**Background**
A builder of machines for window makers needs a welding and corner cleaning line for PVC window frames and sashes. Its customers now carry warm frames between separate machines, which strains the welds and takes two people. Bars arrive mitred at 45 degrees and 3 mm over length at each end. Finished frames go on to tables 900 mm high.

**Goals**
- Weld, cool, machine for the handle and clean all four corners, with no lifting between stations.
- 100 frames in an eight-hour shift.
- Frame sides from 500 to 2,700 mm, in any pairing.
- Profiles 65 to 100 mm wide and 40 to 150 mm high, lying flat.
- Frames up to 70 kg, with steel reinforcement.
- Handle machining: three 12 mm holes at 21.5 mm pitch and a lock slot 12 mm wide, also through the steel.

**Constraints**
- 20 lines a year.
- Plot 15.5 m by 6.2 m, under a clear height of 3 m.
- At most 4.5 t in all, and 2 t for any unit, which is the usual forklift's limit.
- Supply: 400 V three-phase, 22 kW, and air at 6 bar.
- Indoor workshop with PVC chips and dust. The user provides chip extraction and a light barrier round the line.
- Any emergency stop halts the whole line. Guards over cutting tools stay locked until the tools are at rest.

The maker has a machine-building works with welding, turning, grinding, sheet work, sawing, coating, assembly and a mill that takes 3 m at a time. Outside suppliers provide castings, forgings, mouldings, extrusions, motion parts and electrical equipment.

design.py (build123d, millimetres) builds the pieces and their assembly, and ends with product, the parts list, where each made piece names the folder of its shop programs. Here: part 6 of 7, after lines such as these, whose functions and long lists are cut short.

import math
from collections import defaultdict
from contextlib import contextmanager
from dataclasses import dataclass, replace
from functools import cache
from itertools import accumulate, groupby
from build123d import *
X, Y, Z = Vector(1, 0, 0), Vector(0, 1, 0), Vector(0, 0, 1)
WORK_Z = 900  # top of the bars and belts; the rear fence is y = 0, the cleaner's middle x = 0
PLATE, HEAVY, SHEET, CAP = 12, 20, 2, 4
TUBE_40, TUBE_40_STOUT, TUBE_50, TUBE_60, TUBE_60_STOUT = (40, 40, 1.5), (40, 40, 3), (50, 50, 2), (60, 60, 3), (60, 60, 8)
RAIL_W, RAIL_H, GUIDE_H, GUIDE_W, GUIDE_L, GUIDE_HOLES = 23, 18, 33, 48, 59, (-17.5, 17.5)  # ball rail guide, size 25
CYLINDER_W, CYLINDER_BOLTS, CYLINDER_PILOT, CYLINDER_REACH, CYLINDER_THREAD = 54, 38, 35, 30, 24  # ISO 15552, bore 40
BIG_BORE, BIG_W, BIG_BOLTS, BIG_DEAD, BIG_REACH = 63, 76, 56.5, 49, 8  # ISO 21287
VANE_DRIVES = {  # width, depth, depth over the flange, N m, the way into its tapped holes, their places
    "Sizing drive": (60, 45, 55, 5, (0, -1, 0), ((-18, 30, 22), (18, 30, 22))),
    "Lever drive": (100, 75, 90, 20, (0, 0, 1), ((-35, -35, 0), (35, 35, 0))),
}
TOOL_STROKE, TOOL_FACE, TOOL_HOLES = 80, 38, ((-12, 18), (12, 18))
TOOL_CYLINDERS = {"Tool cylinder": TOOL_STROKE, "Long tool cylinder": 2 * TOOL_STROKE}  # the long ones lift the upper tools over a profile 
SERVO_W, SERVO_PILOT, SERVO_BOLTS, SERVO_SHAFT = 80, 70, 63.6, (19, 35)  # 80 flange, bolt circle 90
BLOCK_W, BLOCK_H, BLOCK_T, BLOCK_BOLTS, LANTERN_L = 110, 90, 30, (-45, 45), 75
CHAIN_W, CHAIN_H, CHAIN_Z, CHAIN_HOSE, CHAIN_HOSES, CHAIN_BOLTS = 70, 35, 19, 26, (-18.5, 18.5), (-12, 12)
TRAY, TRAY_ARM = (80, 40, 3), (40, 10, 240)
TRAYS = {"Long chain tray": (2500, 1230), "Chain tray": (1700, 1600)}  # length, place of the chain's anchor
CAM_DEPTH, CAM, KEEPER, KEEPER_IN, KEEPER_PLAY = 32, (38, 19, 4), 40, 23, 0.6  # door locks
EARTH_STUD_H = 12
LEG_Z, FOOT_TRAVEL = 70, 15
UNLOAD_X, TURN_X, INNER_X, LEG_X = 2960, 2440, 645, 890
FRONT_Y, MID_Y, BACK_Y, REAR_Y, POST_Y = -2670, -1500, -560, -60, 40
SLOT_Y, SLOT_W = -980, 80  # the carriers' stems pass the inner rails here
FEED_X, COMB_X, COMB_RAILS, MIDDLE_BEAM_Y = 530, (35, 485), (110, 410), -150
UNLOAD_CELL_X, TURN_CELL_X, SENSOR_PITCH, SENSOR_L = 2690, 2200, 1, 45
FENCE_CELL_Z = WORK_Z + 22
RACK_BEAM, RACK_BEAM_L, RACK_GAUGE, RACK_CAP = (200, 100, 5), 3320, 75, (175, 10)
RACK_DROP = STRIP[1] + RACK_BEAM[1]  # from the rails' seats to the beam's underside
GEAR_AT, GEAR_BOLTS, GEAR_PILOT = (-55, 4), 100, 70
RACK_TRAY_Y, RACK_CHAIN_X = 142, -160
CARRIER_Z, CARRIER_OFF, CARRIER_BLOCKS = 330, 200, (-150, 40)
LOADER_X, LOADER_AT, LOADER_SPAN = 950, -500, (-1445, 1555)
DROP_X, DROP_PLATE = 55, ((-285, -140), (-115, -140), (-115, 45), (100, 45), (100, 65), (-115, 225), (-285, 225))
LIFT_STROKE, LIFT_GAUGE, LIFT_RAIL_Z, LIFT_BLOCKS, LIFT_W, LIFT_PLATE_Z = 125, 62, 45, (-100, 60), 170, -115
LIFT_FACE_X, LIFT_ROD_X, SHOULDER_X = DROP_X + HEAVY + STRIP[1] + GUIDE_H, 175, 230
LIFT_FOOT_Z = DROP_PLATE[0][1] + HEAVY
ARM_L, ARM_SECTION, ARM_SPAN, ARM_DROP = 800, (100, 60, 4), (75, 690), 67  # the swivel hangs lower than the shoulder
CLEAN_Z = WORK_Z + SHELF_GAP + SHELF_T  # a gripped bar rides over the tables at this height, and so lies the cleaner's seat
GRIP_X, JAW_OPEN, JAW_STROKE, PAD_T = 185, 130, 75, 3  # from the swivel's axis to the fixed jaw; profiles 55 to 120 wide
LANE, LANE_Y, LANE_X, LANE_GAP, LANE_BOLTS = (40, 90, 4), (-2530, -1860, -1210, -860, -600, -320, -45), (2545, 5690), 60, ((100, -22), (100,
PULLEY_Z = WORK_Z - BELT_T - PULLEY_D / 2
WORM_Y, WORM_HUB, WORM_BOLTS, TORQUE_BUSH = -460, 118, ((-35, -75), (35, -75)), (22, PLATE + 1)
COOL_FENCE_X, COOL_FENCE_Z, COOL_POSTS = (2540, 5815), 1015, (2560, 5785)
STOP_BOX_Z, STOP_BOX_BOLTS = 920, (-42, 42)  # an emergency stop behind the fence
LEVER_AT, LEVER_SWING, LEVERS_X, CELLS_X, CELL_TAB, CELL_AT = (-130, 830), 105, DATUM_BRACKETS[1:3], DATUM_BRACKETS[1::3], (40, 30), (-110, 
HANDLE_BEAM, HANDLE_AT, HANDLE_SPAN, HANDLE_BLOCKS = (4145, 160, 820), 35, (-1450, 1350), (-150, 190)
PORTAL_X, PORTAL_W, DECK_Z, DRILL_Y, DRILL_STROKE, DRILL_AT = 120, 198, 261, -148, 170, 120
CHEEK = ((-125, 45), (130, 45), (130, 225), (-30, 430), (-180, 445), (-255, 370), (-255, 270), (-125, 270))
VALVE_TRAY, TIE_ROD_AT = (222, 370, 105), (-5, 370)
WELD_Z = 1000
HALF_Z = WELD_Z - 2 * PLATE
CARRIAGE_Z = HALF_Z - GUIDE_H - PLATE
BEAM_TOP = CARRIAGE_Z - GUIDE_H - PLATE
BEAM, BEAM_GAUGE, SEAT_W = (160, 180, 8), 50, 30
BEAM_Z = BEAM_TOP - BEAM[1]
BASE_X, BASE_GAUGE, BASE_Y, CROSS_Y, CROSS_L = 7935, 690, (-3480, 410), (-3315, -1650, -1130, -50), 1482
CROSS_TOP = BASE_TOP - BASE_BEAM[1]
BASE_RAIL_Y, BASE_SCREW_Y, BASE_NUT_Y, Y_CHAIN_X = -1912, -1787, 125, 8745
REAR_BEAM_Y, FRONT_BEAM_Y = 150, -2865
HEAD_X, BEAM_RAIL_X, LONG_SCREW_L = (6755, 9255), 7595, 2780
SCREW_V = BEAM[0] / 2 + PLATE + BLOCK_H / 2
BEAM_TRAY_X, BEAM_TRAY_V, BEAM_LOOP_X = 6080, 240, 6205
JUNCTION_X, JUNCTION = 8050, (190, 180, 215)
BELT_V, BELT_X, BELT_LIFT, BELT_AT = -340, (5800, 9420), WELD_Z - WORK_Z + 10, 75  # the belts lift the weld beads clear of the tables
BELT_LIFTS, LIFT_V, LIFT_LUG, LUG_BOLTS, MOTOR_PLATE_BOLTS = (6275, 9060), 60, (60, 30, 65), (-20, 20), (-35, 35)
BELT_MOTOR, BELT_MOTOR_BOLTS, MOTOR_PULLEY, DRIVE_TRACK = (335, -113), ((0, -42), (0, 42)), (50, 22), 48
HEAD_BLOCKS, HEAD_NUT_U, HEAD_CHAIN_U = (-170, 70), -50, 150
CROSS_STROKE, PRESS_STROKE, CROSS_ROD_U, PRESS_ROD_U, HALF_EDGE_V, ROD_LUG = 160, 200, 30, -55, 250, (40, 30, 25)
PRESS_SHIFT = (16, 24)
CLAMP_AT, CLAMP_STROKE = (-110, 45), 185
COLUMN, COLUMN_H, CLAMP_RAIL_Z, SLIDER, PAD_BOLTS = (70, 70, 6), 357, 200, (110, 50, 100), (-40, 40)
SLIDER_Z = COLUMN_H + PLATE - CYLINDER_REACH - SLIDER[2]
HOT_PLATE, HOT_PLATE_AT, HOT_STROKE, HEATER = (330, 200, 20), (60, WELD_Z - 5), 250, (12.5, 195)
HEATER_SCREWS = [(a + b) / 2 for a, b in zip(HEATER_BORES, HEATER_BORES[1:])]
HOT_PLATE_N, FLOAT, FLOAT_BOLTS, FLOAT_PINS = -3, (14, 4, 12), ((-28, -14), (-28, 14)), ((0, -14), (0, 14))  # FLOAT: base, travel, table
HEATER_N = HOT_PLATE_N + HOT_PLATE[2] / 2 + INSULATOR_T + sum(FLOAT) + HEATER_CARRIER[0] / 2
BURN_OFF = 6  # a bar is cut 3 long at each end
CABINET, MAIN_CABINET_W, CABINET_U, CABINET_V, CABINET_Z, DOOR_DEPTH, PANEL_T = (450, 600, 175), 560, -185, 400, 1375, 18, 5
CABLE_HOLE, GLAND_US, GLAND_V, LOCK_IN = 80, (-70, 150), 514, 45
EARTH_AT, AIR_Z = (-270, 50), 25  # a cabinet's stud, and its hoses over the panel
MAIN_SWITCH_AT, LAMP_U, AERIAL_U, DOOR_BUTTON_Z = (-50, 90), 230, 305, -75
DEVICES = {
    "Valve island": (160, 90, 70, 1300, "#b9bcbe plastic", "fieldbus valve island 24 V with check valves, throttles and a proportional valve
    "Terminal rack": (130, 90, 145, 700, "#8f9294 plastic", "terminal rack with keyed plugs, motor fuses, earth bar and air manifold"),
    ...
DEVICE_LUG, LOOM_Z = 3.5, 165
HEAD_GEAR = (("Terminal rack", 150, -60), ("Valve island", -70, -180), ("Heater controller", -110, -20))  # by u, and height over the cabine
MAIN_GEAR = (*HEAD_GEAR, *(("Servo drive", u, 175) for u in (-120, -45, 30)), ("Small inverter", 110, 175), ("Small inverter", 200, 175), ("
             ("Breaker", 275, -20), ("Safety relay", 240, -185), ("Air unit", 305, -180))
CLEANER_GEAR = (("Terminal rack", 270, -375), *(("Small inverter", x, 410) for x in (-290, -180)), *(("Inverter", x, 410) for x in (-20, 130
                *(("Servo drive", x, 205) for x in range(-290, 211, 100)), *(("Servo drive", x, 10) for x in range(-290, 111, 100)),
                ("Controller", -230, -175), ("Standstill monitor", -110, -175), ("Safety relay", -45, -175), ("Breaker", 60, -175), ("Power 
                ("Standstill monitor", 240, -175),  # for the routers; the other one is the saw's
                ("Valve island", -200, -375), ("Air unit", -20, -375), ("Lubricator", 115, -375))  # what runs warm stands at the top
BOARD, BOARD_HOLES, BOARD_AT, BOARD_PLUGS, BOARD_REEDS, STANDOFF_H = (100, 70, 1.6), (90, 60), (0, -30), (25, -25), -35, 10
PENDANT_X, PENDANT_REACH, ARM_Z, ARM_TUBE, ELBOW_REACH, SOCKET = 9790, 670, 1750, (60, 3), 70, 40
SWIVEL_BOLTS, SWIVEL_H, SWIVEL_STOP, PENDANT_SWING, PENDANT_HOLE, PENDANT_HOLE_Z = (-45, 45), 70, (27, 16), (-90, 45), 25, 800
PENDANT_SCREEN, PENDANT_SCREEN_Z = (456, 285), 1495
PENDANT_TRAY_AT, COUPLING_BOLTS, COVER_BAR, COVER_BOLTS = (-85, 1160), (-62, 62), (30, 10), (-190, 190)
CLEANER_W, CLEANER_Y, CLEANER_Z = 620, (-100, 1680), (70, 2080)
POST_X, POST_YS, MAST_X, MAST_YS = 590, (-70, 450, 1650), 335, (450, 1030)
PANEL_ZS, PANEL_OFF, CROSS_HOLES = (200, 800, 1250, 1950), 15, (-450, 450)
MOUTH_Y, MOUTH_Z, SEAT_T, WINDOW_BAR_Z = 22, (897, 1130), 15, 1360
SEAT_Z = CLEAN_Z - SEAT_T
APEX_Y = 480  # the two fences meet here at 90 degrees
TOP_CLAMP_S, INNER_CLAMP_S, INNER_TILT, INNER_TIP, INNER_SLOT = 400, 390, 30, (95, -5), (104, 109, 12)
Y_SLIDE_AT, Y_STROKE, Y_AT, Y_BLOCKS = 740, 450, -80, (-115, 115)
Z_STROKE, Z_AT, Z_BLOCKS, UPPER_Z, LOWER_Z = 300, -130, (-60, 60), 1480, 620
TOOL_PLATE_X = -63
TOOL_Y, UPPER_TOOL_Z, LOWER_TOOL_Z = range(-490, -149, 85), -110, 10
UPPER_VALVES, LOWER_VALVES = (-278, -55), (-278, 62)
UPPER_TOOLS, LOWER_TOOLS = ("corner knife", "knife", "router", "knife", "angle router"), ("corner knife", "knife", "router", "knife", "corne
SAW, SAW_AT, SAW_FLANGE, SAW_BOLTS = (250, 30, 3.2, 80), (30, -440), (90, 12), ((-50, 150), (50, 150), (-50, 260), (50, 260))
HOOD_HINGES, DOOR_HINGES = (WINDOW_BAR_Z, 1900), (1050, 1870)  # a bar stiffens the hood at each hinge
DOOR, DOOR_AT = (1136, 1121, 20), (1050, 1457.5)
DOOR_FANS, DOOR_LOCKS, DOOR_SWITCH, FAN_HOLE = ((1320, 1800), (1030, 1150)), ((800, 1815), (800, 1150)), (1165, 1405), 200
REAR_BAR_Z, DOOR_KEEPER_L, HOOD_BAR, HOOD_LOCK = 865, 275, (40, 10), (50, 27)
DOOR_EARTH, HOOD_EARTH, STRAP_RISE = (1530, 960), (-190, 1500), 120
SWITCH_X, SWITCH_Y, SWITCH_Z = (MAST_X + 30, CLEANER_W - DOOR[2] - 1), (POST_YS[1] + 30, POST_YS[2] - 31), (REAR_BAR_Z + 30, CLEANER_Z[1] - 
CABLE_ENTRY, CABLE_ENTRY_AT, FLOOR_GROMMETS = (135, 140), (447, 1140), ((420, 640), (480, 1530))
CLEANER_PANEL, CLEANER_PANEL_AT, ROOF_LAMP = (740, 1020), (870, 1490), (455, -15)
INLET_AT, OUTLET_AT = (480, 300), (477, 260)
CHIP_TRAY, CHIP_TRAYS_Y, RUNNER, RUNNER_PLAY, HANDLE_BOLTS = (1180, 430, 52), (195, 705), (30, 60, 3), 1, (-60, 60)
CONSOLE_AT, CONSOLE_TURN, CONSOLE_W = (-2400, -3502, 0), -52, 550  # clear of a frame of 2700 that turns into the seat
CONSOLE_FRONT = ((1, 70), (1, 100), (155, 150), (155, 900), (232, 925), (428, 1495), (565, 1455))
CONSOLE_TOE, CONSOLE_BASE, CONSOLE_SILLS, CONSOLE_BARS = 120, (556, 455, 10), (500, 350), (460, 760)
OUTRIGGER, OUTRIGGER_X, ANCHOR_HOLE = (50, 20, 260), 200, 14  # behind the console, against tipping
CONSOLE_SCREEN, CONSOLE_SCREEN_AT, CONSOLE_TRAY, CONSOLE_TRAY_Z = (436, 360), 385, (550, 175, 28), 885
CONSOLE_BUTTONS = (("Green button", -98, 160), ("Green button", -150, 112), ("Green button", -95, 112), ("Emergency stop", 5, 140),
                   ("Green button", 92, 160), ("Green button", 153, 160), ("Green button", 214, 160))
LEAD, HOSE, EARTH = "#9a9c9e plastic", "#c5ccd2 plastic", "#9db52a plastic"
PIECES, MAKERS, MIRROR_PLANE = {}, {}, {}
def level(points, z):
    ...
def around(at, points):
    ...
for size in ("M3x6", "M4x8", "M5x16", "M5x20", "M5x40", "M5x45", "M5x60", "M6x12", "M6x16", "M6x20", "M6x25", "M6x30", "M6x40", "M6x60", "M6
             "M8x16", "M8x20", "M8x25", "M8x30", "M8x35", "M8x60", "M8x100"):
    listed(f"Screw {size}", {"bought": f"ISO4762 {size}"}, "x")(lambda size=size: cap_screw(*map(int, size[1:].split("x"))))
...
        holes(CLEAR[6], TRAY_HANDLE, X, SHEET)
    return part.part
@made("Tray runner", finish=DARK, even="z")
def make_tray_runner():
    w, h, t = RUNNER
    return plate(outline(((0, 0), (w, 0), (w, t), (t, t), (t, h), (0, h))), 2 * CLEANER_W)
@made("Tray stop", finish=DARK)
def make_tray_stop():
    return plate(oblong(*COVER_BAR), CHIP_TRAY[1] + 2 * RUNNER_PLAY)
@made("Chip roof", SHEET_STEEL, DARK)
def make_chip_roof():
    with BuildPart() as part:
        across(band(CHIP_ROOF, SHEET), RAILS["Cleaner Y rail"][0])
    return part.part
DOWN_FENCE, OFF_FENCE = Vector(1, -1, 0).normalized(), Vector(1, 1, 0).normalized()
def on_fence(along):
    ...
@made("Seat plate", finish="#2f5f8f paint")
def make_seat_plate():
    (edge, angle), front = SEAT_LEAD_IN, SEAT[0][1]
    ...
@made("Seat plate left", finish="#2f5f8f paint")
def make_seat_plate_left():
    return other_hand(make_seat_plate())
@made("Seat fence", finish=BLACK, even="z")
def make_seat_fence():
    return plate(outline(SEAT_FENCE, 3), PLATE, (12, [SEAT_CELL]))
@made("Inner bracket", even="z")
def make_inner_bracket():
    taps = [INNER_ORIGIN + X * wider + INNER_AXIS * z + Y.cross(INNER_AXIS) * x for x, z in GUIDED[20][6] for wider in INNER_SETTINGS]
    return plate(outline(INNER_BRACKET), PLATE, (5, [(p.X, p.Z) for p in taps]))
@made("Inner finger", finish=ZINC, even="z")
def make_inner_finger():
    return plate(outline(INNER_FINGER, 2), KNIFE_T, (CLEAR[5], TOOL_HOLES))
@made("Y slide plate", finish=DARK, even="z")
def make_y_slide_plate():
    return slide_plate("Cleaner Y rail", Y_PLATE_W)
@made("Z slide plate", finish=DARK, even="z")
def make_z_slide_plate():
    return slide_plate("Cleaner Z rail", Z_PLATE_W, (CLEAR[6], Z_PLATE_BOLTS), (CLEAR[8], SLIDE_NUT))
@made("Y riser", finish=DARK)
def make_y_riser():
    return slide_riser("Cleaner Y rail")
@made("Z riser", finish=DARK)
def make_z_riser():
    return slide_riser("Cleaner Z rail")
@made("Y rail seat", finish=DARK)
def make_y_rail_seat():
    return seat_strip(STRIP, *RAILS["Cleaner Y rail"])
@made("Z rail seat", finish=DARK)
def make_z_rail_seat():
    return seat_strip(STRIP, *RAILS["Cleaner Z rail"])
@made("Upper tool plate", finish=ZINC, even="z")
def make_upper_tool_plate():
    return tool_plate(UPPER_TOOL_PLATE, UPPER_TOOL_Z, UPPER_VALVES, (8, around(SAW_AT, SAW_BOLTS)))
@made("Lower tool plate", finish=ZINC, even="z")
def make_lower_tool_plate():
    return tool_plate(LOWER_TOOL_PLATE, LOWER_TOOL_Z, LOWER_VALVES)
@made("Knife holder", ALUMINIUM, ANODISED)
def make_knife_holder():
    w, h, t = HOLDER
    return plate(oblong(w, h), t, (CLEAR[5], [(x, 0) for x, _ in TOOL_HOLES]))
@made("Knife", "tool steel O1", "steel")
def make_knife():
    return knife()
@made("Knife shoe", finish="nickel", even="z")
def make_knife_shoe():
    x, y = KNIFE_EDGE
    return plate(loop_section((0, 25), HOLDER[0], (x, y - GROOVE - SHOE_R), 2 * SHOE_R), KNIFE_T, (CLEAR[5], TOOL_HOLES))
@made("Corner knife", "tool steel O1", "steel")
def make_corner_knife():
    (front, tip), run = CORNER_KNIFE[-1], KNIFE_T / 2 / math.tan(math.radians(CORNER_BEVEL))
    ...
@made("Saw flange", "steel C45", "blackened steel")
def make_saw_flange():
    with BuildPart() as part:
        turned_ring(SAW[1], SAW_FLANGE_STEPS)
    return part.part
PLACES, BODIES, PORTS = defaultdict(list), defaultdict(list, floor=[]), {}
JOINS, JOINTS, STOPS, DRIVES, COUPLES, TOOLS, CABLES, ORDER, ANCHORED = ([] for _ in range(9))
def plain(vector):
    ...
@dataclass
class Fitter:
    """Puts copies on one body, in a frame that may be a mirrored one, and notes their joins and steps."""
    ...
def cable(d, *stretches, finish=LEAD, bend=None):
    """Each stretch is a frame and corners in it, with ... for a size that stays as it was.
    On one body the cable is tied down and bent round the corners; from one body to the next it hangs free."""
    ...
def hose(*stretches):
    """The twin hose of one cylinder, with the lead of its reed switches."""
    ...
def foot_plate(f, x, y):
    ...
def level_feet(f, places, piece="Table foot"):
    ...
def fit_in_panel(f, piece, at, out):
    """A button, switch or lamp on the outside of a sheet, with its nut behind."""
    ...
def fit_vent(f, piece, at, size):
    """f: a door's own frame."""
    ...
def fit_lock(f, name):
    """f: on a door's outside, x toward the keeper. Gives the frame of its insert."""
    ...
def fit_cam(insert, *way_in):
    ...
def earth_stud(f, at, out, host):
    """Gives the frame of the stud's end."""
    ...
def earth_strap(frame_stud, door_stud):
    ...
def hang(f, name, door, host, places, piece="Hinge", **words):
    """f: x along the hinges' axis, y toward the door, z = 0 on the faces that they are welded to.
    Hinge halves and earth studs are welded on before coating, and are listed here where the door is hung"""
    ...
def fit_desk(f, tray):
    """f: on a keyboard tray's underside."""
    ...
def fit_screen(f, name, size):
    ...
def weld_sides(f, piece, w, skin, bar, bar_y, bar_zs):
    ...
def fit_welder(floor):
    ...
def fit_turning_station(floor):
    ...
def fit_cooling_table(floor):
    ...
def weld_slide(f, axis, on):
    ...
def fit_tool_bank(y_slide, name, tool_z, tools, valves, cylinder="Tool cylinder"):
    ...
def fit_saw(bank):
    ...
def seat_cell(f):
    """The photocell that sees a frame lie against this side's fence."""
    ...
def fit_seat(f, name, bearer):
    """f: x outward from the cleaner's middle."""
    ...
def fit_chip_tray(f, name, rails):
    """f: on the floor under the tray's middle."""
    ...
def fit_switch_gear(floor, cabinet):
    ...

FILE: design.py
def fit_cleaner(floor):
    low, high = FRAME_Z[0] - 30, FRAME_Z[1] + 30
    sides = {side: floor.at(x=X * side, y=Y) for side in (-1, 1)}

    def cross_tube(y, z, faces, on, way=Z):
        return floor.put("Frame cross tube", (-CROSS_HALF, y, z), faces.cross(X), X, way=way, weld=on)

    feet = [(side * POST_X, y) for side in sides for y in POST_YS]
    rails = [f.put("Frame rail", (POST_X, CLEANER_Y[0], low), z=Y, weld=[foot_plate(f, POST_X, y) for y in POST_YS]) for f in sides.values()]
    sills = {y: cross_tube(y, low, faces, rails) for y, faces in ((POST_YS[0], -Y), (MAST_YS[0], Z), (MAST_YS[1], Z), (POST_YS[2], Y))}
    posts, masts, fronts = {}, {}, {}
    for (side, f), rail in zip(sides.items(), rails):
        fronts[side] = f.put("Lower front post", (POST_X, POST_YS[0], FRAME_Z[0]), -Y, weld=[rail])
        posts[side] = [f.put("Frame post", (POST_X, y, FRAME_Z[0]), -Y, weld=[rail]) for y in POST_YS[1:]]
        masts[side] = [f.put("Frame post", (MAST_X, y, FRAME_Z[0]), -Y, weld=[sills[y]]) for y in MAST_YS]
    front = cross_tube(POST_YS[0], SEAT_Z - 30, -Y, fronts.values())
    rear = cross_tube(POST_YS[2], REAR_BAR_Z, Y, [posts[side][1] for side in sides], Y)
    door_sill = floor.put("Door sill", (POST_X, POST_YS[1] + 30, REAR_BAR_Z), z=Y, way=X, weld=posts[1])
    tops, hangers, bearers = {}, {}, {}
    for side, f in sides.items():
        bearers[side] = f.put("Seat bearer", (MAST_X, POST_YS[0] + 30, SEAT_Z - 30), -X, Y, weld=[front, masts[side][0]])
        tops[side] = f.put("Frame rail", (POST_X, CLEANER_Y[0], high), z=Y, weld=posts[side])
        hangers[side] = f.put("Upper front post", (POST_X, POST_YS[0], MOUTH_Z[1]), -Y, way=-Y, weld=[tops[side]])
    lintels = {y: cross_tube(y, high, faces, [*tops.values(), *(masts[side][MAST_YS.index(y)] for side in sides if y in MAST_YS)])
               for y, faces in ((POST_YS[0], Z), (MAST_YS[0], Z), (MAST_YS[1], Z), (POST_YS[2], Y))}
    window_bar = cross_tube(POST_YS[0], WINDOW_BAR_Z, -Y, hangers.values(), -Y)
    keeper_at = (CLEANER_W - CAM_DEPTH + KEEPER_PLAY + COVER_BAR[1] / 2, DOOR_LOCKS[0][0] + LOCK_IN - KEEPER_IN + COVER_BAR[0] / 2)
    with floor.aside(X, 300) as bench:
        cabinet = bench.put("Switch cabinet", (SWITCH_X[0], *SWITCH_AT), z=X)
        cabinet_sides = [bench.put("Switch cabinet side", (sum(SWITCH_X) / 2, y - out.Y * SHEET, SWITCH_AT[1]), X, out, way=out, weld=[cabinet]) for y, out in zip(SWITCH_Y, (-Y, Y))]
    JOINS.extend([*pair, "weld"] for pair in ((cabinet, door_sill), (cabinet, masts[1][1]), (cabinet_sides[0], posts[1][0])))
    keepers = [floor.put("Door keeper", (*keeper_at, z), Y, way=X, weld=[cabinet]) for z in (SWITCH_Z[1] - SHEET - DOOR_KEEPER_L, SWITCH_Z[0] + SHEET)]
    slides = {side: floor.at((side * (MAST_X - 30 - PLATE), Y_SLIDE_AT, z), -Y, X * -side) for side, z in ((-1, UPPER_Z), (1, LOWER_Z))}
    for side, f in slides.items():
        weld_slide(f, "Y", masts[side])
    floor.put("Chip roof", (0, Y_SLIDE_AT, 0), -Y, way=-X, weld=masts[1])
    level_feet(floor, feet)
    for k, y in enumerate(CHIP_TRAYS_Y, 1):
        fit_chip_tray(floor.at((0, y, 0)), f"chip tray {k}", rails)

    fit_tool_bank(slides[1], "lower", LOWER_TOOL_Z, LOWER_TOOLS, LOWER_VALVES)
    for side, name in ((-1, "left"), (1, "right")):
        fit_seat(sides[side], name, bearers[side])
    fit_saw(fit_tool_bank(slides[-1], "upper", UPPER_TOOL_Z, UPPER_TOOLS, UPPER_VALVES, "Long tool cylinder"))
    fit_switch_gear(floor, cabinet)

    def rivet(f, bolts, host):
        """host: the tube behind a bolt's place."""
        for copy, places in groupby(bolts, key=lambda at: host(*at)):
            f.rivet_nuts(level(places, 0), Z, copy)

    def sheet(f, piece, bolts, host):
        rivet(f, bolts, host)
        copy = f.put(piece, travel=30)
        f.screws("Cover screw", level(bolts, SHEET))
        return copy

    def post_behind(side):
        return lambda y, z: posts[side][y > MAST_YS[1]] if y > 0 else (hangers if z > WORK_Z else fronts)[side]

    walls = {side: f.at((CLEANER_W, 0, 0), z=X) for side, f in sides.items()}
    cheeks = {side: sheet(f, "Front side sheet", FRONT_SHEET_BOLTS, post_behind(side)) for side, f in walls.items()}
    sheet(walls[-1], "Left sheet", LEFT_SHEET_BOLTS, post_behind(-1))
    sheet(walls[1], "Right sheet", RIGHT_SHEET_BOLTS, post_behind(1))
    ends = ((floor.at((0, CLEANER_Y[1], 0), X, Y, Z), "Rear sheet", REAR_SHEET_BOLTS, INLET_AT, {low: sills[POST_YS[2]], REAR_BAR_Z: rear, high: lintels[POST_YS[2]]}),
            (floor.at((0, CLEANER_Y[0], 0), X, -Y), "Skirt", SKIRT_BOLTS, OUTLET_AT, {low: sills[POST_YS[0]], SEAT_Z - 30: front}))
    for f, piece, bolts, at, tubes in ends:
        f.put("Grommet", (*at, SHEET), travel=20, snap=[sheet(f, piece, bolts, lambda _, z: tubes[z])])

    stud = earth_stud(floor, (POST_X, SWITCH_Y[1] - SHEET, DOOR_EARTH[1]), -Y, cabinet_sides[1])
    with floor.on("side door").at((CLEANER_W, *DOOR_AT), -Y, -X).aside(-Z, 150) as f:
        door = f.put("Side door")
        earth_strap(stud, earth_stud(f, Vector(*on_door(DOOR_EARTH), SHEET) + Y * STRAP_RISE, Z, door))
        for fan in map(on_door, DOOR_FANS):
            fit_vent(f, "Filter fan", fan, FAN_HOLE)
        fit_in_panel(f, "Main switch", (*on_door(DOOR_SWITCH), 0), -Z)
        inserts = [fit_lock(f.at((*on_door(at), 0), -X, -Z), f"side lock {k}") for k, at in enumerate(DOOR_LOCKS, 1)]
    cams = [fit_cam(replace(insert, steps=floor.steps), X * (FLOOR_GROMMETS[1][1] - y - 15), -Z * 60, Y * (SWITCH_Z[0] - 120 - z), -Z * 300) for insert, (y, z) in zip(inserts, DOOR_LOCKS)]
    hang(floor.at((CLEANER_W, POST_YS[2] - 31, 0), Z, X), "side door", door, posts[1][1], DOOR_HINGES, "Heavy hinge", holds_by=[cams[0], keepers[0]], after={insert.body: 90 for insert in inserts})
    roof = floor.at((0, 0, CLEANER_Z[1]))
    rivet(roof, ROOF_BOLTS, lambda _, y: lintels[y])
    with roof.aside(Z, 60) as bench:
        bench.put("Roof")
        fit_in_panel(bench, "Signal lamp", (*ROOF_LAMP, SHEET), Z)
    roof.screws("Cover screw", level(ROOF_BOLTS, SHEET))

    lock = floor.at((CROSS_HOLES[1], CLEANER_Y[0], WINDOW_BAR_Z), X, -Y)
    lock.rivet_nuts([(0, 0, 0)], Z, window_bar)
    lock.put("Hood lock")
    lock.screws("M6x40", [(0, 0, HOOD_LOCK[1] - 7)])
    stud = earth_stud(floor, (-POST_X, CLEANER_Y[0], HOOD_EARTH[1]), -Y, hangers[-1])
    with floor.on("hood").aside(-Y) as f:
        hood = f.put("Hood")
        hood_sides = [f.put("Hood side", (x, 0, 0), z=X, way=X * math.copysign(1, x), weld=[hood]) for x in (-CLEANER_W - SHEET, CLEANER_W)]
        f.put("Window", way=Y, travel=260, glue=[hood])  # elastic polyurethane
        for z in HOOD_HINGES:
            f.put("Hood bar", (-CLEANER_W, CLEANER_Y[0] - HOOD_LOCK[1] - HOOD_BAR[1] / 2, z), Z, X, way=Y, weld=hood_sides)
        earth_strap(stud, earth_stud(f, Vector(-CLEANER_W, *HOOD_EARTH) - Z * STRAP_RISE, X, hood_sides[0]))
    hang(floor.at((-CLEANER_W - SHEET, CLEANER_Y[0] - 1, 0), -Z, -X), "hood", hood_sides[0], cheeks[-1], [-z for z in HOOD_HINGES], "Heavy hinge")
    wire_cleaner(floor)

def fit_console(floor):
    turn = math.radians(CONSOLE_TURN)
    f = floor.at(CONSOLE_AT, Vector(math.cos(turn), math.sin(turn), 0))
    sills = [f.put("Console sill", (-CONSOLE_SILLS[0] / 2, (CONSOLE_BASE[1] + side * CONSOLE_SILLS[1]) / 2, TUBE_60[1] / 2), z=X) for side in (-1, 1)]
    behind = (CONSOLE_BASE[1] + CONSOLE_SILLS[1] + TUBE_60[0]) / 2
    ANCHORED.extend(sills + [f.put("Outrigger", (side * OUTRIGGER_X, behind, OUTRIGGER[1] / 2), z=Y, way=Y, weld=sills[1:]) for side in (-1, 1)])
    base = f.put("Console base", (0, 0, LEG_Z - CONSOLE_BASE[2]), weld=sills)
    skin = f.put("Console front", weld=[base])
    weld_sides(f, "Console side", CONSOLE_W, [skin, base], "Console bar", CONSOLE_BACK_Y - SHEET, CONSOLE_BARS)
    desk = f.at((0, CONSOLE_FRONT[3][0] - SHEET / 2 - CONSOLE_TRAY[1] / 2, CONSOLE_TRAY_Z))
    fit_desk(desk, desk.put("Console tray", way=-Y, weld=[skin]))
    face = f.at(CONSOLE_FACE.origin, X, CONSOLE_NORMAL)
    fit_screen(face.at((0, CONSOLE_SCREEN_AT, 0)), "Console", CONSOLE_SCREEN)
    for piece, x, y in CONSOLE_BUTTONS:
        fit_in_panel(face, piece, (x, y, 0), Z)
        cable(4, (face, (x, y, -40), (x, y, -80), (0.8 * x, CONSOLE_SCREEN_AT - 100, -80), (0.8 * x, CONSOLE_SCREEN_AT - 100, -55)))
    back = f.put("Console back", way=Y, travel=300)
    f.screws("Panel screw", [(x, CONSOLE_BACK_Y, z) for x in COVER_BOLTS for z in CONSOLE_BARS], Y, more=300)  # from behind the overhanging top
    f.put("Grommet", (0, CONSOLE_BACK_Y, CONSOLE_CABLE_Z), z=Y, way=Y, travel=20, snap=[back])
    cable(10, (*outlet(floor, 9), (..., -150, ...), (..., ..., 5), (-1800, ..., ...), (..., -2900, ...)), (f, (0, 760, 5), (..., 500, ...), (..., ..., CONSOLE_CABLE_Z), (..., 290, ...), (..., ..., 900)),
          (face, (0, CONSOLE_SCREEN_AT - 140, -115), (..., CONSOLE_SCREEN_AT, ...), (..., ..., -55)))


# ================================================================ cables and hoses
RACK_FOOT = CABINET_Z + HEAD_GEAR[0][2] - DEVICES["Terminal rack"][1] / 2
GLAND_SLOTS = ((-8.5, 0), (8.5, 0), (-17, -17), (0, -17), (17, -17), (-17, 17), (0, 17), (17, 17), (-25.5, 0), (25.5, 0))
WAY_Z, WAY_V = BEAM_Z + TRAY[2] + CHAIN_Z, BEAM[0] / 2 + 20  # the cable way over a beam's tray arms


def drop(head, slot, z):
    """From a head cabinet's terminal rack down through its floor."""
    (u, v), = around((GLAND_US[1], GLAND_V), [GLAND_SLOTS[slot]])
    return head, (u, v, RACK_FOOT), (..., ..., z)


def wire_head(head, name, main):
    cross, press, hot = head.on(f"{name} cross"), head.on(f"{name} press").at((*PRESS_SHIFT, 0)), head.on(f"{name} float")
    panel_v, top, low = CABINET_V + SHEET + PANEL_T, HALF_Z + PLATE + COLUMN_H + 295, CABINET_Z - CABINET[1] / 2 - 25

    def valve(k, z):
        return head, (GLAND_US[0] - 25 + 10 * k, panel_v + DEVICES["Valve island"][2], CABINET_Z + HEAD_GEAR[1][2]), (..., GLAND_V - 4, ...), (..., ..., z)

    hose((*valve(0, low), (..., 330, ...), (..., ..., top - 200)), (press, (CLAMP_AT[0], CLAMP_AT[1] + 90, top), (..., CLAMP_AT[1] + CYLINDER_W / 2, ...)))
    hose((*valve(1, low - 10), (..., 345, ...), (CLAMP_AT[1], ..., ...), (..., ..., top - 200)), (cross, (CLAMP_AT[1], CLAMP_AT[0] + 90, top), (..., CLAMP_AT[0] + CYLINDER_W / 2, ...)))
    hose((*valve(2, low), (..., 440, ...), (230, ..., ...)), (cross.at(x=MITRE, y=OFF_MITRE), (440, HEATER_N - 90, HEATER_Z), (..., HEATER_N - 18, ...)))
    hose((*valve(3, low - 15), (..., 300, ...), (-15, ..., ...), (..., ..., top - 200)), (cross.at(x=MITRE, y=OFF_MITRE), (*SIZING_PORT, top - 200), (..., ..., HALF_Z + PLATE + COLUMN_H)))
    hose(valve(4, HALF_Z + CYLINDER_W / 2 - 1.5))
    hose((*valve(5, low + 5), (CROSS_ROD_U, ..., ...), (..., ..., HALF_Z + CYLINDER_W / 2 - 1.5)))
    u, y = HEAD_GEAR[2][1:]
    heater = MITRE * (HOT_PLATE_AT[0] + HEATER_SCREWS[0]) + OFF_MITRE * HOT_PLATE_N + Z * (HOT_PLATE_AT[1] + HOT_PLATE[1] + 12)
    cable(8, (head, (u, panel_v + 80, CABINET_Z + y - 48), (..., GLAND_V + 22, ...), (..., ..., 1220), (GLAND_US[0], ..., 1140), (..., ..., low - 25), (..., 320, ...), (heater.X, ..., ...), (..., ..., 1350)),
          (hot, heater + MITRE * 42 + Z * 140, heater + MITRE * 42))
    board_v, (upper, lower) = panel_v + STANDOFF_H + BOARD[2], (CABINET_Z + BOARD_AT[1] + plug for plug in BOARD_PLUGS)
    reeds = BOARD_AT[0] + (BOARD_REEDS + 10) * (1 if head.mirrored else -1)
    cable(5, (head, (BOARD_AT[0], board_v, upper), (..., panel_v + 50, ...), (..., ..., upper + 35), (HEAD_GEAR[0][1] - 30, ..., ...), (..., ..., RACK_FOOT + DEVICES["Terminal rack"][1])))
    cable(5, (head, (BOARD_AT[0], board_v, lower), (..., panel_v + 70, ...), (u + 35, ..., ...)))
    cable(5, (head, (reeds, board_v, lower), (..., panel_v + 40, ...), (..., ..., lower - 40), (HEAD_GEAR[1][1], ..., ...), (..., ..., CABINET_Z + HEAD_GEAR[1][2] + DEVICES["Valve island"][1] / 2)))
    rack_u, (island_u, island_y) = HEAD_GEAR[0][1], HEAD_GEAR[1][1:]
    hose((head, (rack_u - 55, panel_v + AIR_Z, RACK_FOOT), (..., ..., CABINET_Z + island_y), (island_u + DEVICES["Valve island"][0] / 2, ..., ...)))
    cable(4, (head, (rack_u - 40, CABINET_V + EARTH_AT[1], RACK_FOOT), (..., ..., CABINET_Z + EARTH_AT[0]), (CABINET_U + SHEET + EARTH_STUD_H, ..., ...)), finish=EARTH)
    if main:
        hose((head, (rack_u + 40, panel_v + AIR_Z, RACK_FOOT), (..., ..., CABINET_Z + MAIN_GEAR[-1][2] - 70), (MAIN_GEAR[-1][1] - DEVICES["Air unit"][0] / 2, ..., ...)))
        for k, u in enumerate((LAMP_U, AERIAL_U)):
            roof = (u, CABINET_V + ROOF_DEPTH + 10, CABINET_Z + CABINET[1] / 2 - 30)
            cable(4, (head, roof, (..., panel_v + LOOM_Z + 8, ...), (..., ..., RACK_FOOT + 7), (rack_u + 45 + 10 * k, ..., ...), (..., panel_v + DEVICES["Terminal rack"][2] - 20, ...)))
        cable(8, (head, (CABINET_U + MAIN_CABINET_W - 40, CABINET_V + MAIN_SWITCH_AT[1], CABINET_Z + MAIN_SWITCH_AT[0]), (MAIN_GEAR[-3][1] + 45, ..., ...)))
    if head.body == name:  # from the energy chain into the cabinet
        for slot, v in enumerate(CHAIN_HOSES):
            cable(14, (*drop(head, slot, CARRIAGE_Z - CHAIN_Z), (v, 430, ...), (..., BEAM_TRAY_V - v, ...), (HEAD_CHAIN_U + 15, ..., ...)))


def wire_door(head, door, w, end):
    """From a cabinet's terminal rack, round the hinges, to something on its door."""
    u, z, out = HEAD_GEAR[0][1] - 58, CABINET_Z + HEAD_GEAR[0][2] + 25, CABINET_V + SHEET + PANEL_T
    cable(4, (head, (u, out + DEVICES["Terminal rack"][2], z), (..., out + LOOM_Z - 7, ...), (CABINET_U + 110, ..., ...), (CABINET_U + 80, ..., z + 30)),
          (door, (50 - w / 2, 60, end[2]), (..., end[1], ...), end))


def wire_beam(f, name):
    fixed, lift, across_lane = f.at((HEAD_X[1], 0, 0)), f.on(f"{name} belt lift"), BELT_V + LIFT_V + CYLINDER_W / 2
    for slot, v in enumerate(CHAIN_HOSES):
        cable(14, (*drop(fixed, slot, WAY_Z), (..., BEAM_TRAY_V + v, ...)), (f, (BEAM_LOOP_X + CHAINS["Head chain"][1] - 15, BEAM_TRAY_V + v, WAY_Z)))
    socket = BEAM_RAIL_X - LONG_SCREW_L / 2 - BLOCK_T - LANTERN_L - SERVO_SOCKET[1]
    cable(12, (*drop(fixed, 2, WAY_Z), (..., WAY_V + 40, ...)), (f, (socket + 120, WAY_V + 40, WAY_Z), (socket, SCREW_V + SERVO_SOCKET[0] + 70, ...)), PORTS[f"{name} head"])
    motor = Vector(BELT_X[0] + BELT_MOTOR[0], BELT_V - 30, PULLEY_Z + BELT_AT + BELT_MOTOR[1] - 55)
    cable(10, (*drop(fixed, 3, WAY_Z), (..., WAY_V + 20, ...)), (f, (motor.X, WAY_V + 20, WAY_Z), (..., ..., BEAM_Z - 50), (..., -BEAM[0] / 2, ...)), (lift, motor - Z * 30, motor))
    hose((*drop(fixed, 4, BEAM_Z - 6), (..., -WAY_V, ...)), (f, (BELT_LIFTS[1], -WAY_V, BEAM_Z - 6), (..., across_lane, ...)))
    hose((f, (BELT_LIFTS[1], across_lane, BEAM_Z - 15), (..., -WAY_V, ...), (BELT_LIFTS[0], ..., ...), (..., across_lane, ...)))


def wire_welder(floor, rear, front):
    main, far = rear.at((HEAD_X[1], 0, 0)), front.at((HEAD_X[1], 0, 0))
    z, behind, low = BEAM_Z - TRAY_ARM[1], REAR_BEAM_Y + 150, CROSS_TOP + TRAY[2] + CHAIN_Z
    for slot, x in zip((5, 6), CHAIN_HOSES):
        cable(14, (*drop(main, slot, z - 12), (..., 150 + x, ...)), (floor, (Y_CHAIN_X - x, behind + x, z - 12), (..., ..., low), (..., Y_LOOP_Y + CHAINS["Beam chain"][1] - 15, ...)))
        cable(14, (*drop(far, slot, z - CHAIN_Z), (..., x - 90, ...)), (front, (Y_CHAIN_X - x, x - 90, z - CHAIN_Z), (..., 15, ...)))
    cable(16, (*drop(main, 7, z - 32), (..., 200, ...)), (floor, (JUNCTION_X, REAR_BEAM_Y + 200, z - 32), (..., ..., CROSS_TOP + 100), (..., CROSS_Y[-1] + JUNCTION[1] / 2, ...)))
    cable(16, (floor, (JUNCTION_X - 50, CROSS_Y[-1] + JUNCTION[1] / 2 + 120, CROSS_TOP + 40), (..., CROSS_Y[-1] + JUNCTION[1] / 2, ...)))  # mains and air
    socket = PORTS["front beam"][0].point((0, 70, 0))
    cable(12, (*drop(main, 8, z - 50), (..., 110, ...)), (floor, (socket.X, REAR_BEAM_Y + 110, z - 50), (..., socket.Y, ...)), PORTS["front beam"])
    arm = rear.at((PENDANT_X, 0, 0))
    cable(10, (*drop(main, 9, PENDANT_HOLE_Z), (..., 150, ...)), (arm, (0, 150, PENDANT_HOLE_Z), (..., 0, ...), (..., ..., BEAM_TOP + PLATE)),
          (arm.on("pendant"), (0, 0, WELD_Z + 200), (..., ..., ARM_Z), (PENDANT_REACH, ..., ...), (..., ..., PENDANT_SCREEN_Z + PENDANT_SCREEN[1] / 2 - 21)))


CLEANER_RACK = Vector(SWITCH_X[0] + SHEET + PANEL_T, *around(CLEANER_PANEL_AT, [CLEANER_GEAR[0][1:]])[0]) - Z * DEVICES["Terminal rack"][1] / 2
UNDER_CARRIERS = 105


def outlet(floor, slot):
    """From the cleaner's terminal rack down to the height of the grommet in its skirt."""
    row, column = divmod(slot, 4)
    return floor, (OUTLET_AT[0] + 14 * (column - 1.5), CLEANER_RACK.Y - 55 + 14 * row, CLEANER_RACK.Z), (..., ..., OUTLET_AT[1] + 14 * (1.5 - row))


def wire_cleaner(floor):
    door, under = floor.on("side door"), SWITCH_Z[0] - 30

    def terminal(slot, z):
        row, column = divmod(slot, 7)
        return floor, CLEANER_RACK + (18 + 17 * column, 55 - 25 * row, 0), (..., ..., z)

    def valve(k, z):
        return floor, (FLOOR_GROMMETS[0][0], FLOOR_GROMMETS[0][1] + 14 * (k - 1.5), CLEANER_RACK.Z), (..., ..., z)

    switch, hinge, (inlet_x, inlet_y) = Vector(CLEANER_W - 40, *DOOR_SWITCH), POST_YS[2] - 100, FLOOR_GROMMETS[1]
    cable(16, (floor, (inlet_x, CLEANER_Y[1] + 30, INLET_AT[1]), (..., inlet_y + 15, ...), (..., ..., switch.Z - 120)),
          (door, (switch.X - 60, hinge - 150, switch.Z), (..., switch.Y + 40, ...), (switch.X, switch.Y, ...)))
    cable(10, (*terminal(6, 1010), (..., hinge - 50, ...), (..., ..., 1250)), (door, (switch.X + 10, hinge - 150, switch.Z - 80), (..., switch.Y, ...), (..., ..., switch.Z - 10)))
    for slot, (y, z) in enumerate(DOOR_FANS, 4):
        cable(6, (*terminal(slot, 1030), (..., hinge + 30, ...), (..., ..., z)), (door, (CLEANER_W - 30, hinge - 50, z + 80), (..., y + FAN_HOLE / 2 - 1, ...)))
    cable(4, (*terminal(3, DOOR_EARTH[1]), (..., 1400, ...), (POST_X, ..., ...), (..., SWITCH_Y[1] - SHEET - EARTH_STUD_H, ...)), finish=EARTH)
    for slot, (name, z) in enumerate((("lower Y", under), ("upper Y", under - 15)), 7):
        socket = PORTS[name][0].point((0, 70, 0))
        cable(12, (*terminal(slot, z), (..., socket.Y, ...), (socket.X, ..., ...)), PORTS[name])
    for slot, (name, z) in enumerate((("lower Z", 330), ("upper Z", 1990)), 9):
        socket = PORTS[name][0].point((0, 70, 0))
        cable(12, (*terminal(slot, under - 30), (..., 1400, ...), (socket.X, ..., ...), (..., ..., z), (..., 1300, ...)), (floor.on(PORTS[name][0].body), socket + Y * 180), PORTS[name])
    upper, lower, bank_y = floor.on("upper Z"), floor.on("lower Z"), Y_SLIDE_AT - Y_AT
    cable(12, (*terminal(0, under - 45), (..., 1370, ...), (30, ..., ...), (..., ..., 1780), (..., 1250, ...)), (upper, (0, bank_y + SAW_AT[0], 1670), (..., ..., UPPER_Z - Z_AT + SAW_AT[1] + 330)))
    back = -TOOL_PLATE_X + PLATE + DEVICES["Valve island"][2]
    cable(14, (*terminal(1, under - 60), (..., 1440, ...), (-230, ..., ...), (..., ..., 1880), (..., 700, ...)),
          (upper, (15 - back, bank_y + UPPER_VALVES[0] + 15, 1740), (..., ..., UPPER_Z - Z_AT + UPPER_VALVES[1] + 45)))
    cable(14, (*terminal(2, 260), (240, ..., ...), (..., 700, ...)), (lower, (back - 30, bank_y + LOWER_VALVES[0] - 30, 300), (..., ..., LOWER_Z + Z_AT - LOWER_VALVES[1] - 45)))
    shaft = POST_YS[1]  # the way up, between a mast and a post
    cable(6, (*terminal(17, under), (..., 800, ...), (540, ..., ...), (..., shaft, ...), (..., ..., 1995), (..., ROOF_LAMP[1], ...), (ROOF_LAMP[0], ..., ...), (..., ..., CLEANER_Z[1] - 38)))
    cable(5, (*terminal(16, under - 12), (..., 780, ...), (525, ..., ...), (..., shaft, ...), (..., ..., WINDOW_BAR_Z + 80), (..., 100, ...), (CROSS_HOLES[1], ..., ...),
              (..., CLEANER_Y[0] - HOOD_LOCK[1] / 2, ...), (..., ..., WINDOW_BAR_Z + HOOD_LOCK[0] / 2)))
    (_, island_x, row), (_, air_x, _) = CLEANER_GEAR[-3:-1]
    panel_face, bowl = floor.at((CLEANER_RACK.X + AIR_Z, *CLEANER_PANEL_AT), z=X), row - DEVICES["Air unit"][1] / 2
    hose((floor, (inlet_x, CLEANER_Y[1] + 30, INLET_AT[1] - 20), (..., inlet_y - 15, ...), (..., ..., SWITCH_Z[0] + 40), (CLEANER_RACK.X + 10, ..., ...),
          (..., CLEANER_PANEL_AT[0] + air_x + 20, ...), (..., ..., CLEANER_PANEL_AT[1] + bowl)))
    hose((panel_face, (air_x - DEVICES["Air unit"][0] / 2, row, 0), (island_x + DEVICES["Valve island"][0] / 2, ..., ...)))
    hose((panel_face, (air_x - 20, bowl, 0), (..., bowl - 45, 0), (..., ..., 40), (CLEANER_GEAR[0][1] - 58, ..., ...), (..., row - DEVICES["Terminal rack"][1] / 2, ...)))
    clamp = on_fence(TOP_CLAMP_S) + OFF_FENCE * CLAMP_AT[1]
    for k, (side, name) in enumerate(((1, "right"), (-1, "left"))):
        hose((*valve(k, under - 12 * k), (470 - 15 * k, ..., ...), (..., shaft, ...), (..., ..., 1860), (..., 330, ...), (side * clamp.X, ..., ...), (..., clamp.Y, ...),
              (..., ..., CLEAN_Z + COLUMN_H + PLATE + 305)))
        port = PORTS[f"{name} inner clamp"][0].point((0, 0, -55))
        hose((*valve(k + 2, 250 - 12 * k), (..., port.Y, ...), (port.X, ..., ...)), PORTS[f"{name} inner clamp"])
        cell = seat_cell(floor.at(x=X * side, y=Y))
        end = cell.point((0, 0, SENSOR_L + 70))
        cable(5, (*terminal(14 + k, 215 - 10 * k), (..., -20, ...), (side * 520, ..., ...), (..., end.Y, ...), (..., ..., end.Z)), (cell, (0, 0, SENSOR_L + 70), (0, 0, SENSOR_L)))


def chain_anchor(f, y):
    """f: a rack beam. The last stretch of a cable into its chain's fixed end."""
    return f, (RACK_TRAY_X + TRAYS["Chain tray"][1] + 140, RACK_TRAY_Y + y, TRAY[2] - RACK_DROP + CHAIN_Z), (RACK_TRAY_X + TRAYS["Chain tray"][1] - 15, ..., ...)


def chain_end(carriage, k):
    return carriage, (RACK_CHAIN_X - 15, RACK_TRAY_Y + CHAIN_HOSES[k], GUIDE_H + PLATE + CHAIN_Z)


def wire_gear_servo(carriage):
    cable(10, (*chain_end(carriage, 0), (-105, ..., ...), (..., ..., GUIDE_H + PLATE + 85), (..., GEAR_AT[1] + SERVO_W / 2, ...)))


def wire_carrier(carriage, table, shoulder, swivel):
    """Power, bus and air pass through both rotary actuators to the jaw."""
    wire_gear_servo(carriage)
    hose((*chain_end(carriage, 1), (DROP_X + 35, ..., ...), (..., -RACK_BEAM[0] / 2 - 7, ...), (..., ..., LIFT_FOOT_Z + 20), (LIFT_ROD_X, ..., ...), (..., BIG_W / 2 - CARRIER_OFF, ...)))
    cable(12, (*chain_end(carriage, 1), (-60, ..., ...), (..., ..., 200), (SHOULDER_X, ..., ...), (..., 80, ...)), (table, (0, 130, 60), (..., 75, ...)))
    cable(8, (shoulder, (0, 0, 5), (..., ..., HEAVY + 15), (75 - ARM_L, ..., ...)))
    hose((swivel, (0, 0, 5), (..., ..., SHELF_Z)))


def wire_turning_station(floor, loader, unloader):
    for slot, y in enumerate(CHAIN_HOSES):
        near, far = chain_anchor(loader, y), chain_anchor(unloader, y)
        a, b = loader.point(near[1]), unloader.point(far[1])
        cable(10, (*outlet(floor, slot + 2), (..., -200 + 15 * slot, ...), (a.X, ..., ...), (..., -480 - y, ...), (..., ..., a.Z + 80), (..., a.Y, ...)), near)
        cable(10, (*outlet(floor, 4 * slot + 4), (..., -200 - 15 * slot, ...), (..., ..., UNDER_CARRIERS), (-LEG_X - 85 - 12 * slot, ..., ...), (..., MID_Y + 80 - y, ...),
                   (..., ..., b.Z + 80), (b.X, ..., ...), (..., b.Y, ...)), far)
    for slot, x in enumerate((-UNLOAD_CELL_X, TURN_CELL_X)):
        cable(5, (*outlet(floor, slot), (..., -130, ...), (x, ..., ...), (..., 90, ...), (..., ..., FENCE_CELL_Z), (..., SENSOR_L, ...)))


def wire_cooling_table(floor, handle, valves):
    carriage, rise = handle.on("handle unit").at((HANDLE_AT, 0, 0)), TURN_X + 150
    for slot, y in enumerate(CHAIN_HOSES):
        near = chain_anchor(handle, y)
        a = handle.point(near[1])
        cable(10, (*outlet(floor, slot + 6), (..., -160 + 12 * slot, ...), (rise, ..., ...), (..., ..., 590), (a.X, ..., ...), (..., a.Y + 80, ...), (..., ..., a.Z + 80), (..., a.Y, ...)), near)
    cable(10, (*outlet(floor, 11), (..., -180, ...), (rise + 20, ..., ...), (..., ..., 575), (LANE_X[1] + 82, ..., ...), (..., ..., 655), (..., WORM_Y + 40, ...)))
    island = valves.point((0, -DEVICES["Valve island"][1] / 2, 25))
    cable(10, (*outlet(floor, 10), (..., -195, ...), (rise + 40, ..., ...), (..., ..., 480), (island.X - 70, ..., ...), (..., island.Y, ...), (..., ..., island.Z)))
    cable(6, (*outlet(floor, 14), (..., -170, ...), (rise + 60, ..., ...), (..., ..., 465), (COOL_POSTS[1] + 70, ..., ...), (..., POST_Y + 45, ...), (..., ..., STOP_BOX_Z), (COOL_POSTS[1] + 34, ..., ...)))
    behind = CROSS_Y[-1] + JUNCTION[1] / 2  # bus and stop circuit to the welder
    cable(10, (*outlet(floor, 15), (..., -215, ...), (..., ..., 5), (JUNCTION_X + 50, ..., ...), (..., behind + 60, ...), (..., ..., CROSS_TOP + 40), (..., behind, ...)))
    for k in range(1, 5):
        port = PORTS[f"frame stop {k}"][0].point((0, 0, -55))
        hose((floor, island + X * 15 * (k - 4), (..., ..., 500 + 12 * k), (..., port.Y, ...), (port.X, ..., ...)), PORTS[f"frame stop {k}"])
    for k, (lever_x, cell_x) in enumerate(zip(LEVERS_X, CELLS_X)):
        hose((floor, island + X * (15 + 15 * k), (..., ..., 560), (..., LEVER_AT[0] - 15 * k, ...), (lever_x + 50, ..., ...), (..., ..., LEVER_AT[1] - VANE_DRIVES["Lever drive"][0] / 2)))
        cable(5, (floor, island + X * (45 + 15 * k), (..., ..., 545), (..., CELL_AT[0] + 40, ...), (cell_x - CELL_TAB[0] / 2, ..., ...), (..., ..., 640), (..., CELL_AT[0], ...),
                  (..., ..., CELL_AT[1] + 15 - SENSOR_L)))
    wire_gear_servo(carriage)
    tray_y, top, over = CHEEK[2][0] + VALVE_TRAY[1] / 2, CHEEK[2][1] - VALVE_TRAY[2] + SHEET + PANEL_T + DEVICES["Valve island"][2], 270
    cable(10, (*chain_end(carriage, 1), (-40, ..., ...), (..., ..., over), (PORTAL_X - 60, ..., ...), (..., tray_y, ...), (..., ..., top)))
    hose((carriage, (PORTAL_X + 30, tray_y, top), (..., ..., over), (..., 100, ...), (..., ..., GUIDE_H + PLATE + 37)))
    behind, above = TIE_ROD_AT[0] + 25, DECK_Z + COLUMN_H + 50  # they climb close to the column
    hose((carriage, (PORTAL_X, tray_y, top), (..., ..., over + 20), (..., behind, ...), (..., ..., above), (..., DRILL_Y + 75, ...), (..., ..., 815), (..., DRILL_Y + BIG_W / 2, ...)))
    cable(8, (carriage, (PORTAL_X - 30, tray_y, top), (..., ..., over), (..., 150, ...)), (carriage.on("slot feed"), (PORTAL_X, 70, 190), (..., ..., GUIDE_H + PLATE + TOOL_FACE + ROUTER_W)))
    for k, side in enumerate((-1, 1), 1):
        port = PORTS[f"hold-down {k}"]
        hose((carriage, (PORTAL_X + side * 70, tray_y + 15, top), (..., ..., over + 30), (PORTAL_X + side * (PORTAL_W / 2 + PLATE + 18), ..., ...), (..., ..., port[0].point(port[1]).Z - HANDLE_BEAM[2])), port)
    motor_top = DECK_Z + SLIDER_Z - DRILL_AT + 240
    cable(8, (carriage, (PORTAL_X + 60, tray_y, top), (..., ..., over + 20), (..., behind, ...), (..., ..., above + 75), (..., DRILL_Y + 40, ...)),
          (carriage.on("drill feed"), (PORTAL_X + 30, DRILL_Y + DRILL_OFF - 15, motor_top + 40), (..., ..., motor_top)))


def fit_line(floor):
    for fit in (fit_cleaner, fit_turning_station, fit_cooling_table, fit_welder, fit_console):
        fit(floor)


def threads(shape, sizes, male):
    """The threads of a piece: its holes or shanks of the sizes given."""
    found = []
    for face in shape.faces().filter_by(GeomType.CYLINDER):
        d = round(2 * (face.radius or 0), 2)
        if d in sizes and face.is_circular_convex == male:
            axis = face.axis_of_rotation
            along = [(Vector(v) - axis.position).dot(axis.direction) for v in face.vertices()]
            found.append({"male": male, "d": d, "pitch": sizes[d], **{end: plain(axis.position + axis.direction * s) for end, s in (("from", min(along)), ("to", max(along)))}})
    return found

def described(name):
    words = dict(PIECES[name])
    listed_threads = [t for kind in ("male", "female") for t in threads(MAKERS[name](), words.pop(kind, {}), kind == "male")]
    return {**words, **({"threads": listed_threads} if listed_threads else {})}


def together(names, value):
    return dict.fromkeys(names, value)


HEADS = [f"{beam} {head}" for beam in ("rear", "front") for head in ("head", "fixed head")]
CLAMPS = [f"{head} {half} clamp" for head in HEADS for half in ("cross", "press")]
HOT_PLATES, FLOATS, CROSS_SLIDES, PRESS_SLIDES = ([f"{head} {part}" for head in HEADS] for part in ("hot plate", "float", "cross", "press"))
# In a small frame the arcs of neighbouring sizing plates cross, so the controller swings them in diagonal pairs, one pair after the other
FIRST_SIZERS, SECOND_SIZERS = ("rear head sizing", "front fixed head sizing"), ("rear fixed head sizing", "front head sizing")
LIFTS, BELT_MOTORS = ([f"{beam} belt {part}" for beam in ("rear", "front")] for part in ("lift", "motor"))
TOP_CLAMPS, INNER_CLAMPS = ([f"{side} {kind} clamp" for side in ("left", "right")] for kind in ("top", "inner"))
DRILLS, FRAME_STOPS, LEVERS, HOLD_DOWNS = ([f"{part} {k + 1}" for k in range(count)] for part, count in (("drill", 3), ("frame stop", 2), ("lever", 2), ("hold-down", 2)))
KNIVES = {"upper tool 2": TOOL_CYLINDERS["Long tool cylinder"], "lower tool 2": TOOL_STROKE}
PROFILE_W, PROFILE_H, MELT_AT, MELT_FLOAT = 70, 70, 170, 3.5
SIZE_AT = round(PRESS_STROKE - BURN_OFF - PLATE * math.sqrt(2))
SEATED_Y = APEX_Y - FEED_X - GRIP_X * math.sqrt(2)  # of the loader's swivel, with the gripped bar on the left fence


def loader_pose(x, y, facing):
    """The joints that bring the loader's swivel to (x, y), with its fixed finger facing so many degrees from +x."""
    swing = math.asin((y - SLOT_Y) / ARM_L)
    return {"loader": round(x + ARM_L * math.cos(swing) - SHOULDER_X - LOADER_X - LOADER_AT), "loader shoulder": -round(math.degrees(swing), 1),
            "loader swivel": round(facing + math.degrees(swing), 1)}


def feed(part):
    """So far along the left slot toward the cleaner."""
    return loader_pose(-FEED_X, SLOT_Y + part * (SEATED_Y - SLOT_Y), -180 - 45 * min(1, 2 * part))


# One cycle. The welder sets its size, and the bars are laid against the sizing plates; it clamps, melts, presses and sends the frame out.
# The moulds that back the bars are change parts for each profile, and are left out
# Meanwhile a sash is drawn to the datum, held and drilled, and the loader turns and feeds a corner into the cleaner, which saws, scrapes and routs it.
SHOW = [
    {"move": {**together(["rear head", "front head"], 1300), "front beam": 1400, **together(LIFTS, -BELT_AT), **together(CROSS_SLIDES + PRESS_SLIDES, CROSS_STROKE),
              "handle unit": -500, "drill feed": -DRILL_AT, **loader_pose(1500, SLOT_Y, -180), **together(FRAME_STOPS, TOOL_STROKE)}, "seconds": 1},
    {"move": {**together(FIRST_SIZERS, 180), "loader lift": LIFT_STROKE, **together(LEVERS, LEVER_SWING)}, "seconds": 0.3},
    {"move": together(SECOND_SIZERS, 180), "seconds": 0.2},
    {"move": {**together(PRESS_SLIDES, SIZE_AT), **together(CLAMPS, CLAMP_STROKE - PROFILE_H), "loader jaw": JAW_OPEN - PROFILE_W, **together(HOLD_DOWNS, 115)}, "seconds": 0.3},
    {"move": {**together(PRESS_SLIDES, CROSS_STROKE), **together(FIRST_SIZERS, 0), **feed(0), "drill feed": 0, **together(DRILLS, 720)}, "seconds": 0.7},
    {"move": together(SECOND_SIZERS, 0), "seconds": 0.2},
    {"move": {**together(HOT_PLATES, HOT_STROKE), **feed(0.5), "drill feed": DRILL_STROKE - DRILL_AT, **together(DRILLS, 1800)}, "seconds": 0.4},
    {"move": {**together(PRESS_SLIDES, MELT_AT), **together(FLOATS, MELT_FLOAT), **feed(1), "drill feed": -DRILL_AT, **together(DRILLS, 2520), "upper Y": 255}, "seconds": 0.4},
    {"move": {**together(TOP_CLAMPS, CLAMP_STROKE - PROFILE_H), **together(INNER_CLAMPS, 50), "upper Z": 260, "saw": 1440, "slot feed": TOOL_STROKE, "slot router": 1080}, "seconds": 0.5},
    {"move": {**together(PRESS_SLIDES, CROSS_STROKE), **together(FLOATS, 0), "upper Y": 60, "lower Y": 60, "upper Z": 225, "lower Z": 225, "saw": 2160, "slot feed": 0, "slot router": 1800}, "seconds": 0.4},
    {"move": {**together(HOT_PLATES + LEVERS + HOLD_DOWNS, 0), **KNIVES}, "seconds": 0.3},
    {"move": {**together(PRESS_SLIDES, PRESS_STROKE), "upper Y": -70, "lower Y": -70, "handle unit": 400}, "seconds": 0.5},
    {"move": {**together(CLAMPS + [*KNIVES] + FRAME_STOPS + TOP_CLAMPS + INNER_CLAMPS, 0), **together(["upper router", "lower router"], 1080)}, "seconds": 0.3},
    {"move": {**together(LIFTS, BELT_LIFT - BELT_AT), **feed(0.5), **together(["upper Z", "lower Z"], 0)}, "seconds": 0.3},
    {"move": {**together(CROSS_SLIDES + PRESS_SLIDES, 0), **feed(0), "unloader": -400, "unloader lift": LIFT_STROKE}, "seconds": 0.4},
    {"move": {**together(LIFTS, -BELT_AT), **together(BELT_MOTORS, 1440), "cooling belts": 720, **together(["loader", "loader jaw", "upper Y", "lower Y"], 0),
              "unloader": 0, "unloader swivel": 90, "unloader jaw": JAW_OPEN - PROFILE_W}, "seconds": 0.7},
]

if __name__ == "__main__":
    line = Fitter(Vector(), (X, Y, Z), "floor", ORDER)
    fit_line(line)
    del ORDER[0]["from"], ORDER[0]["travel"]

    assembly = Compound(children=[
        *[place * make_foot_plate() for place in PLACES["Foot plate"]],  # Foot plate
        *[place * make_table_leg() for place in PLACES["Table leg"]],  # Table leg
        *[place * make_back_leg() for place in PLACES["Back leg"]],  # Back leg
        *[place * make_end_rail() for place in PLACES["End rail"]],  # End rail
        *[place * make_front_side_rail() for place in PLACES["Front side rail"]],  # Front side rail
        *[place * make_rear_side_rail() for place in PLACES["Rear side rail"]],  # Rear side rail
        *[place * make_unloading_bar() for place in PLACES["Unloading bar"]],  # Unloading bar
        *[place * make_turning_bar() for place in PLACES["Turning bar"]],  # Turning bar
        *[place * make_short_turning_bar() for place in PLACES["Short turning bar"]],  # Short turning bar
        *[place * make_pocket_rail() for place in PLACES["Pocket rail"]],  # Pocket rail
        *[place * make_middle_bar() for place in PLACES["Middle bar"]],  # Middle bar
        *[place * make_comb_rail() for place in PLACES["Comb rail"]],  # Comb rail
        *[place * make_middle_beam() for place in PLACES["Middle beam"]],  # Middle beam
        *[place * make_joint_plate() for place in PLACES["Joint plate"]],  # Joint plate
        *[place * make_joint_pad() for place in PLACES["Joint pad"]],  # Joint pad
        *[place * make_unloading_brace() for place in PLACES["Unloading brace"]],  # Unloading brace
        *[place * make_turning_brace() for place in PLACES["Turning brace"]],  # Turning brace
        *[place * make_side_brace() for place in PLACES["Side brace"]],  # Side brace
        *[place * make_back_brace() for place in PLACES["Back brace"]],  # Back brace
        *[place * make_carrier_sole() for place in PLACES["Carrier sole"]],  # Carrier sole
        *[place * make_beam_post() for place in PLACES["Beam post"]],  # Beam post
        *[place * make_fence_post() for place in PLACES["Fence post"]],  # Fence post
        *[place * make_unloading_fence() for place in PLACES["Unloading fence"]],  # Unloading fence
        *[place * make_turning_fence() for place in PLACES["Turning fence"]],  # Turning fence
        *[place * make_rack_beam() for place in PLACES["Rack beam"]],  # Rack beam
        *[place * make_carrier_rail_seat() for place in PLACES["Carrier rail seat"]],  # Carrier rail seat
        *[place * make_rack_seat() for place in PLACES["Rack seat"]],  # Rack seat
        *[place * make_rack_beam_cap() for place in PLACES["Rack beam cap"]],  # Rack beam cap
        *[place * make_tray_arm() for place in PLACES["Tray arm"]],  # Tray arm
        *[place * make_chain_tray() for place in PLACES["Chain tray"]],  # Chain tray
        *[place * make_long_chain_tray() for place in PLACES["Long chain tray"]],  # Long chain tray
        *[place * make_carrier_plate() for place in PLACES["Carrier plate"]],  # Carrier plate
        *[place * make_drop_plate() for place in PLACES["Drop plate"]],  # Drop plate
        *[place * make_drop_cheek() for place in PLACES["Drop cheek"]],  # Drop cheek
        *[place * make_lift_rail_seat() for place in PLACES["Lift rail seat"]],  # Lift rail seat
        *[place * make_lift_foot() for place in PLACES["Lift foot"]],  # Lift foot
        *[place * make_lift_plate() for place in PLACES["Lift plate"]],  # Lift plate
        *[place * make_lift_table() for place in PLACES["Lift table"]],  # Lift table
        *[place * make_lift_gusset() for place in PLACES["Lift gusset"]],  # Lift gusset
        *[place * make_shoulder_plate() for place in PLACES["Shoulder plate"]],  # Shoulder plate
        *[place * make_carrier_arm() for place in PLACES["Carrier arm"]],  # Carrier arm
        *[place * make_arm_stub() for place in PLACES["Arm stub"]],  # Arm stub
        *[place * make_wrist_plate() for place in PLACES["Wrist plate"]],  # Wrist plate
        *[place * make_stem_flange() for place in PLACES["Stem flange"]],  # Stem flange
        *[place * make_stem() for place in PLACES["Stem"]],  # Stem
        *[place * make_shelf() for place in PLACES["Shelf"]],  # Shelf
        *[place * make_fixed_finger() for place in PLACES["Fixed finger"]],  # Fixed finger
        *[place * make_finger() for place in PLACES["Finger"]],  # Finger
        *[place * make_handle_carriage() for place in PLACES["Handle carriage"]],  # Handle carriage
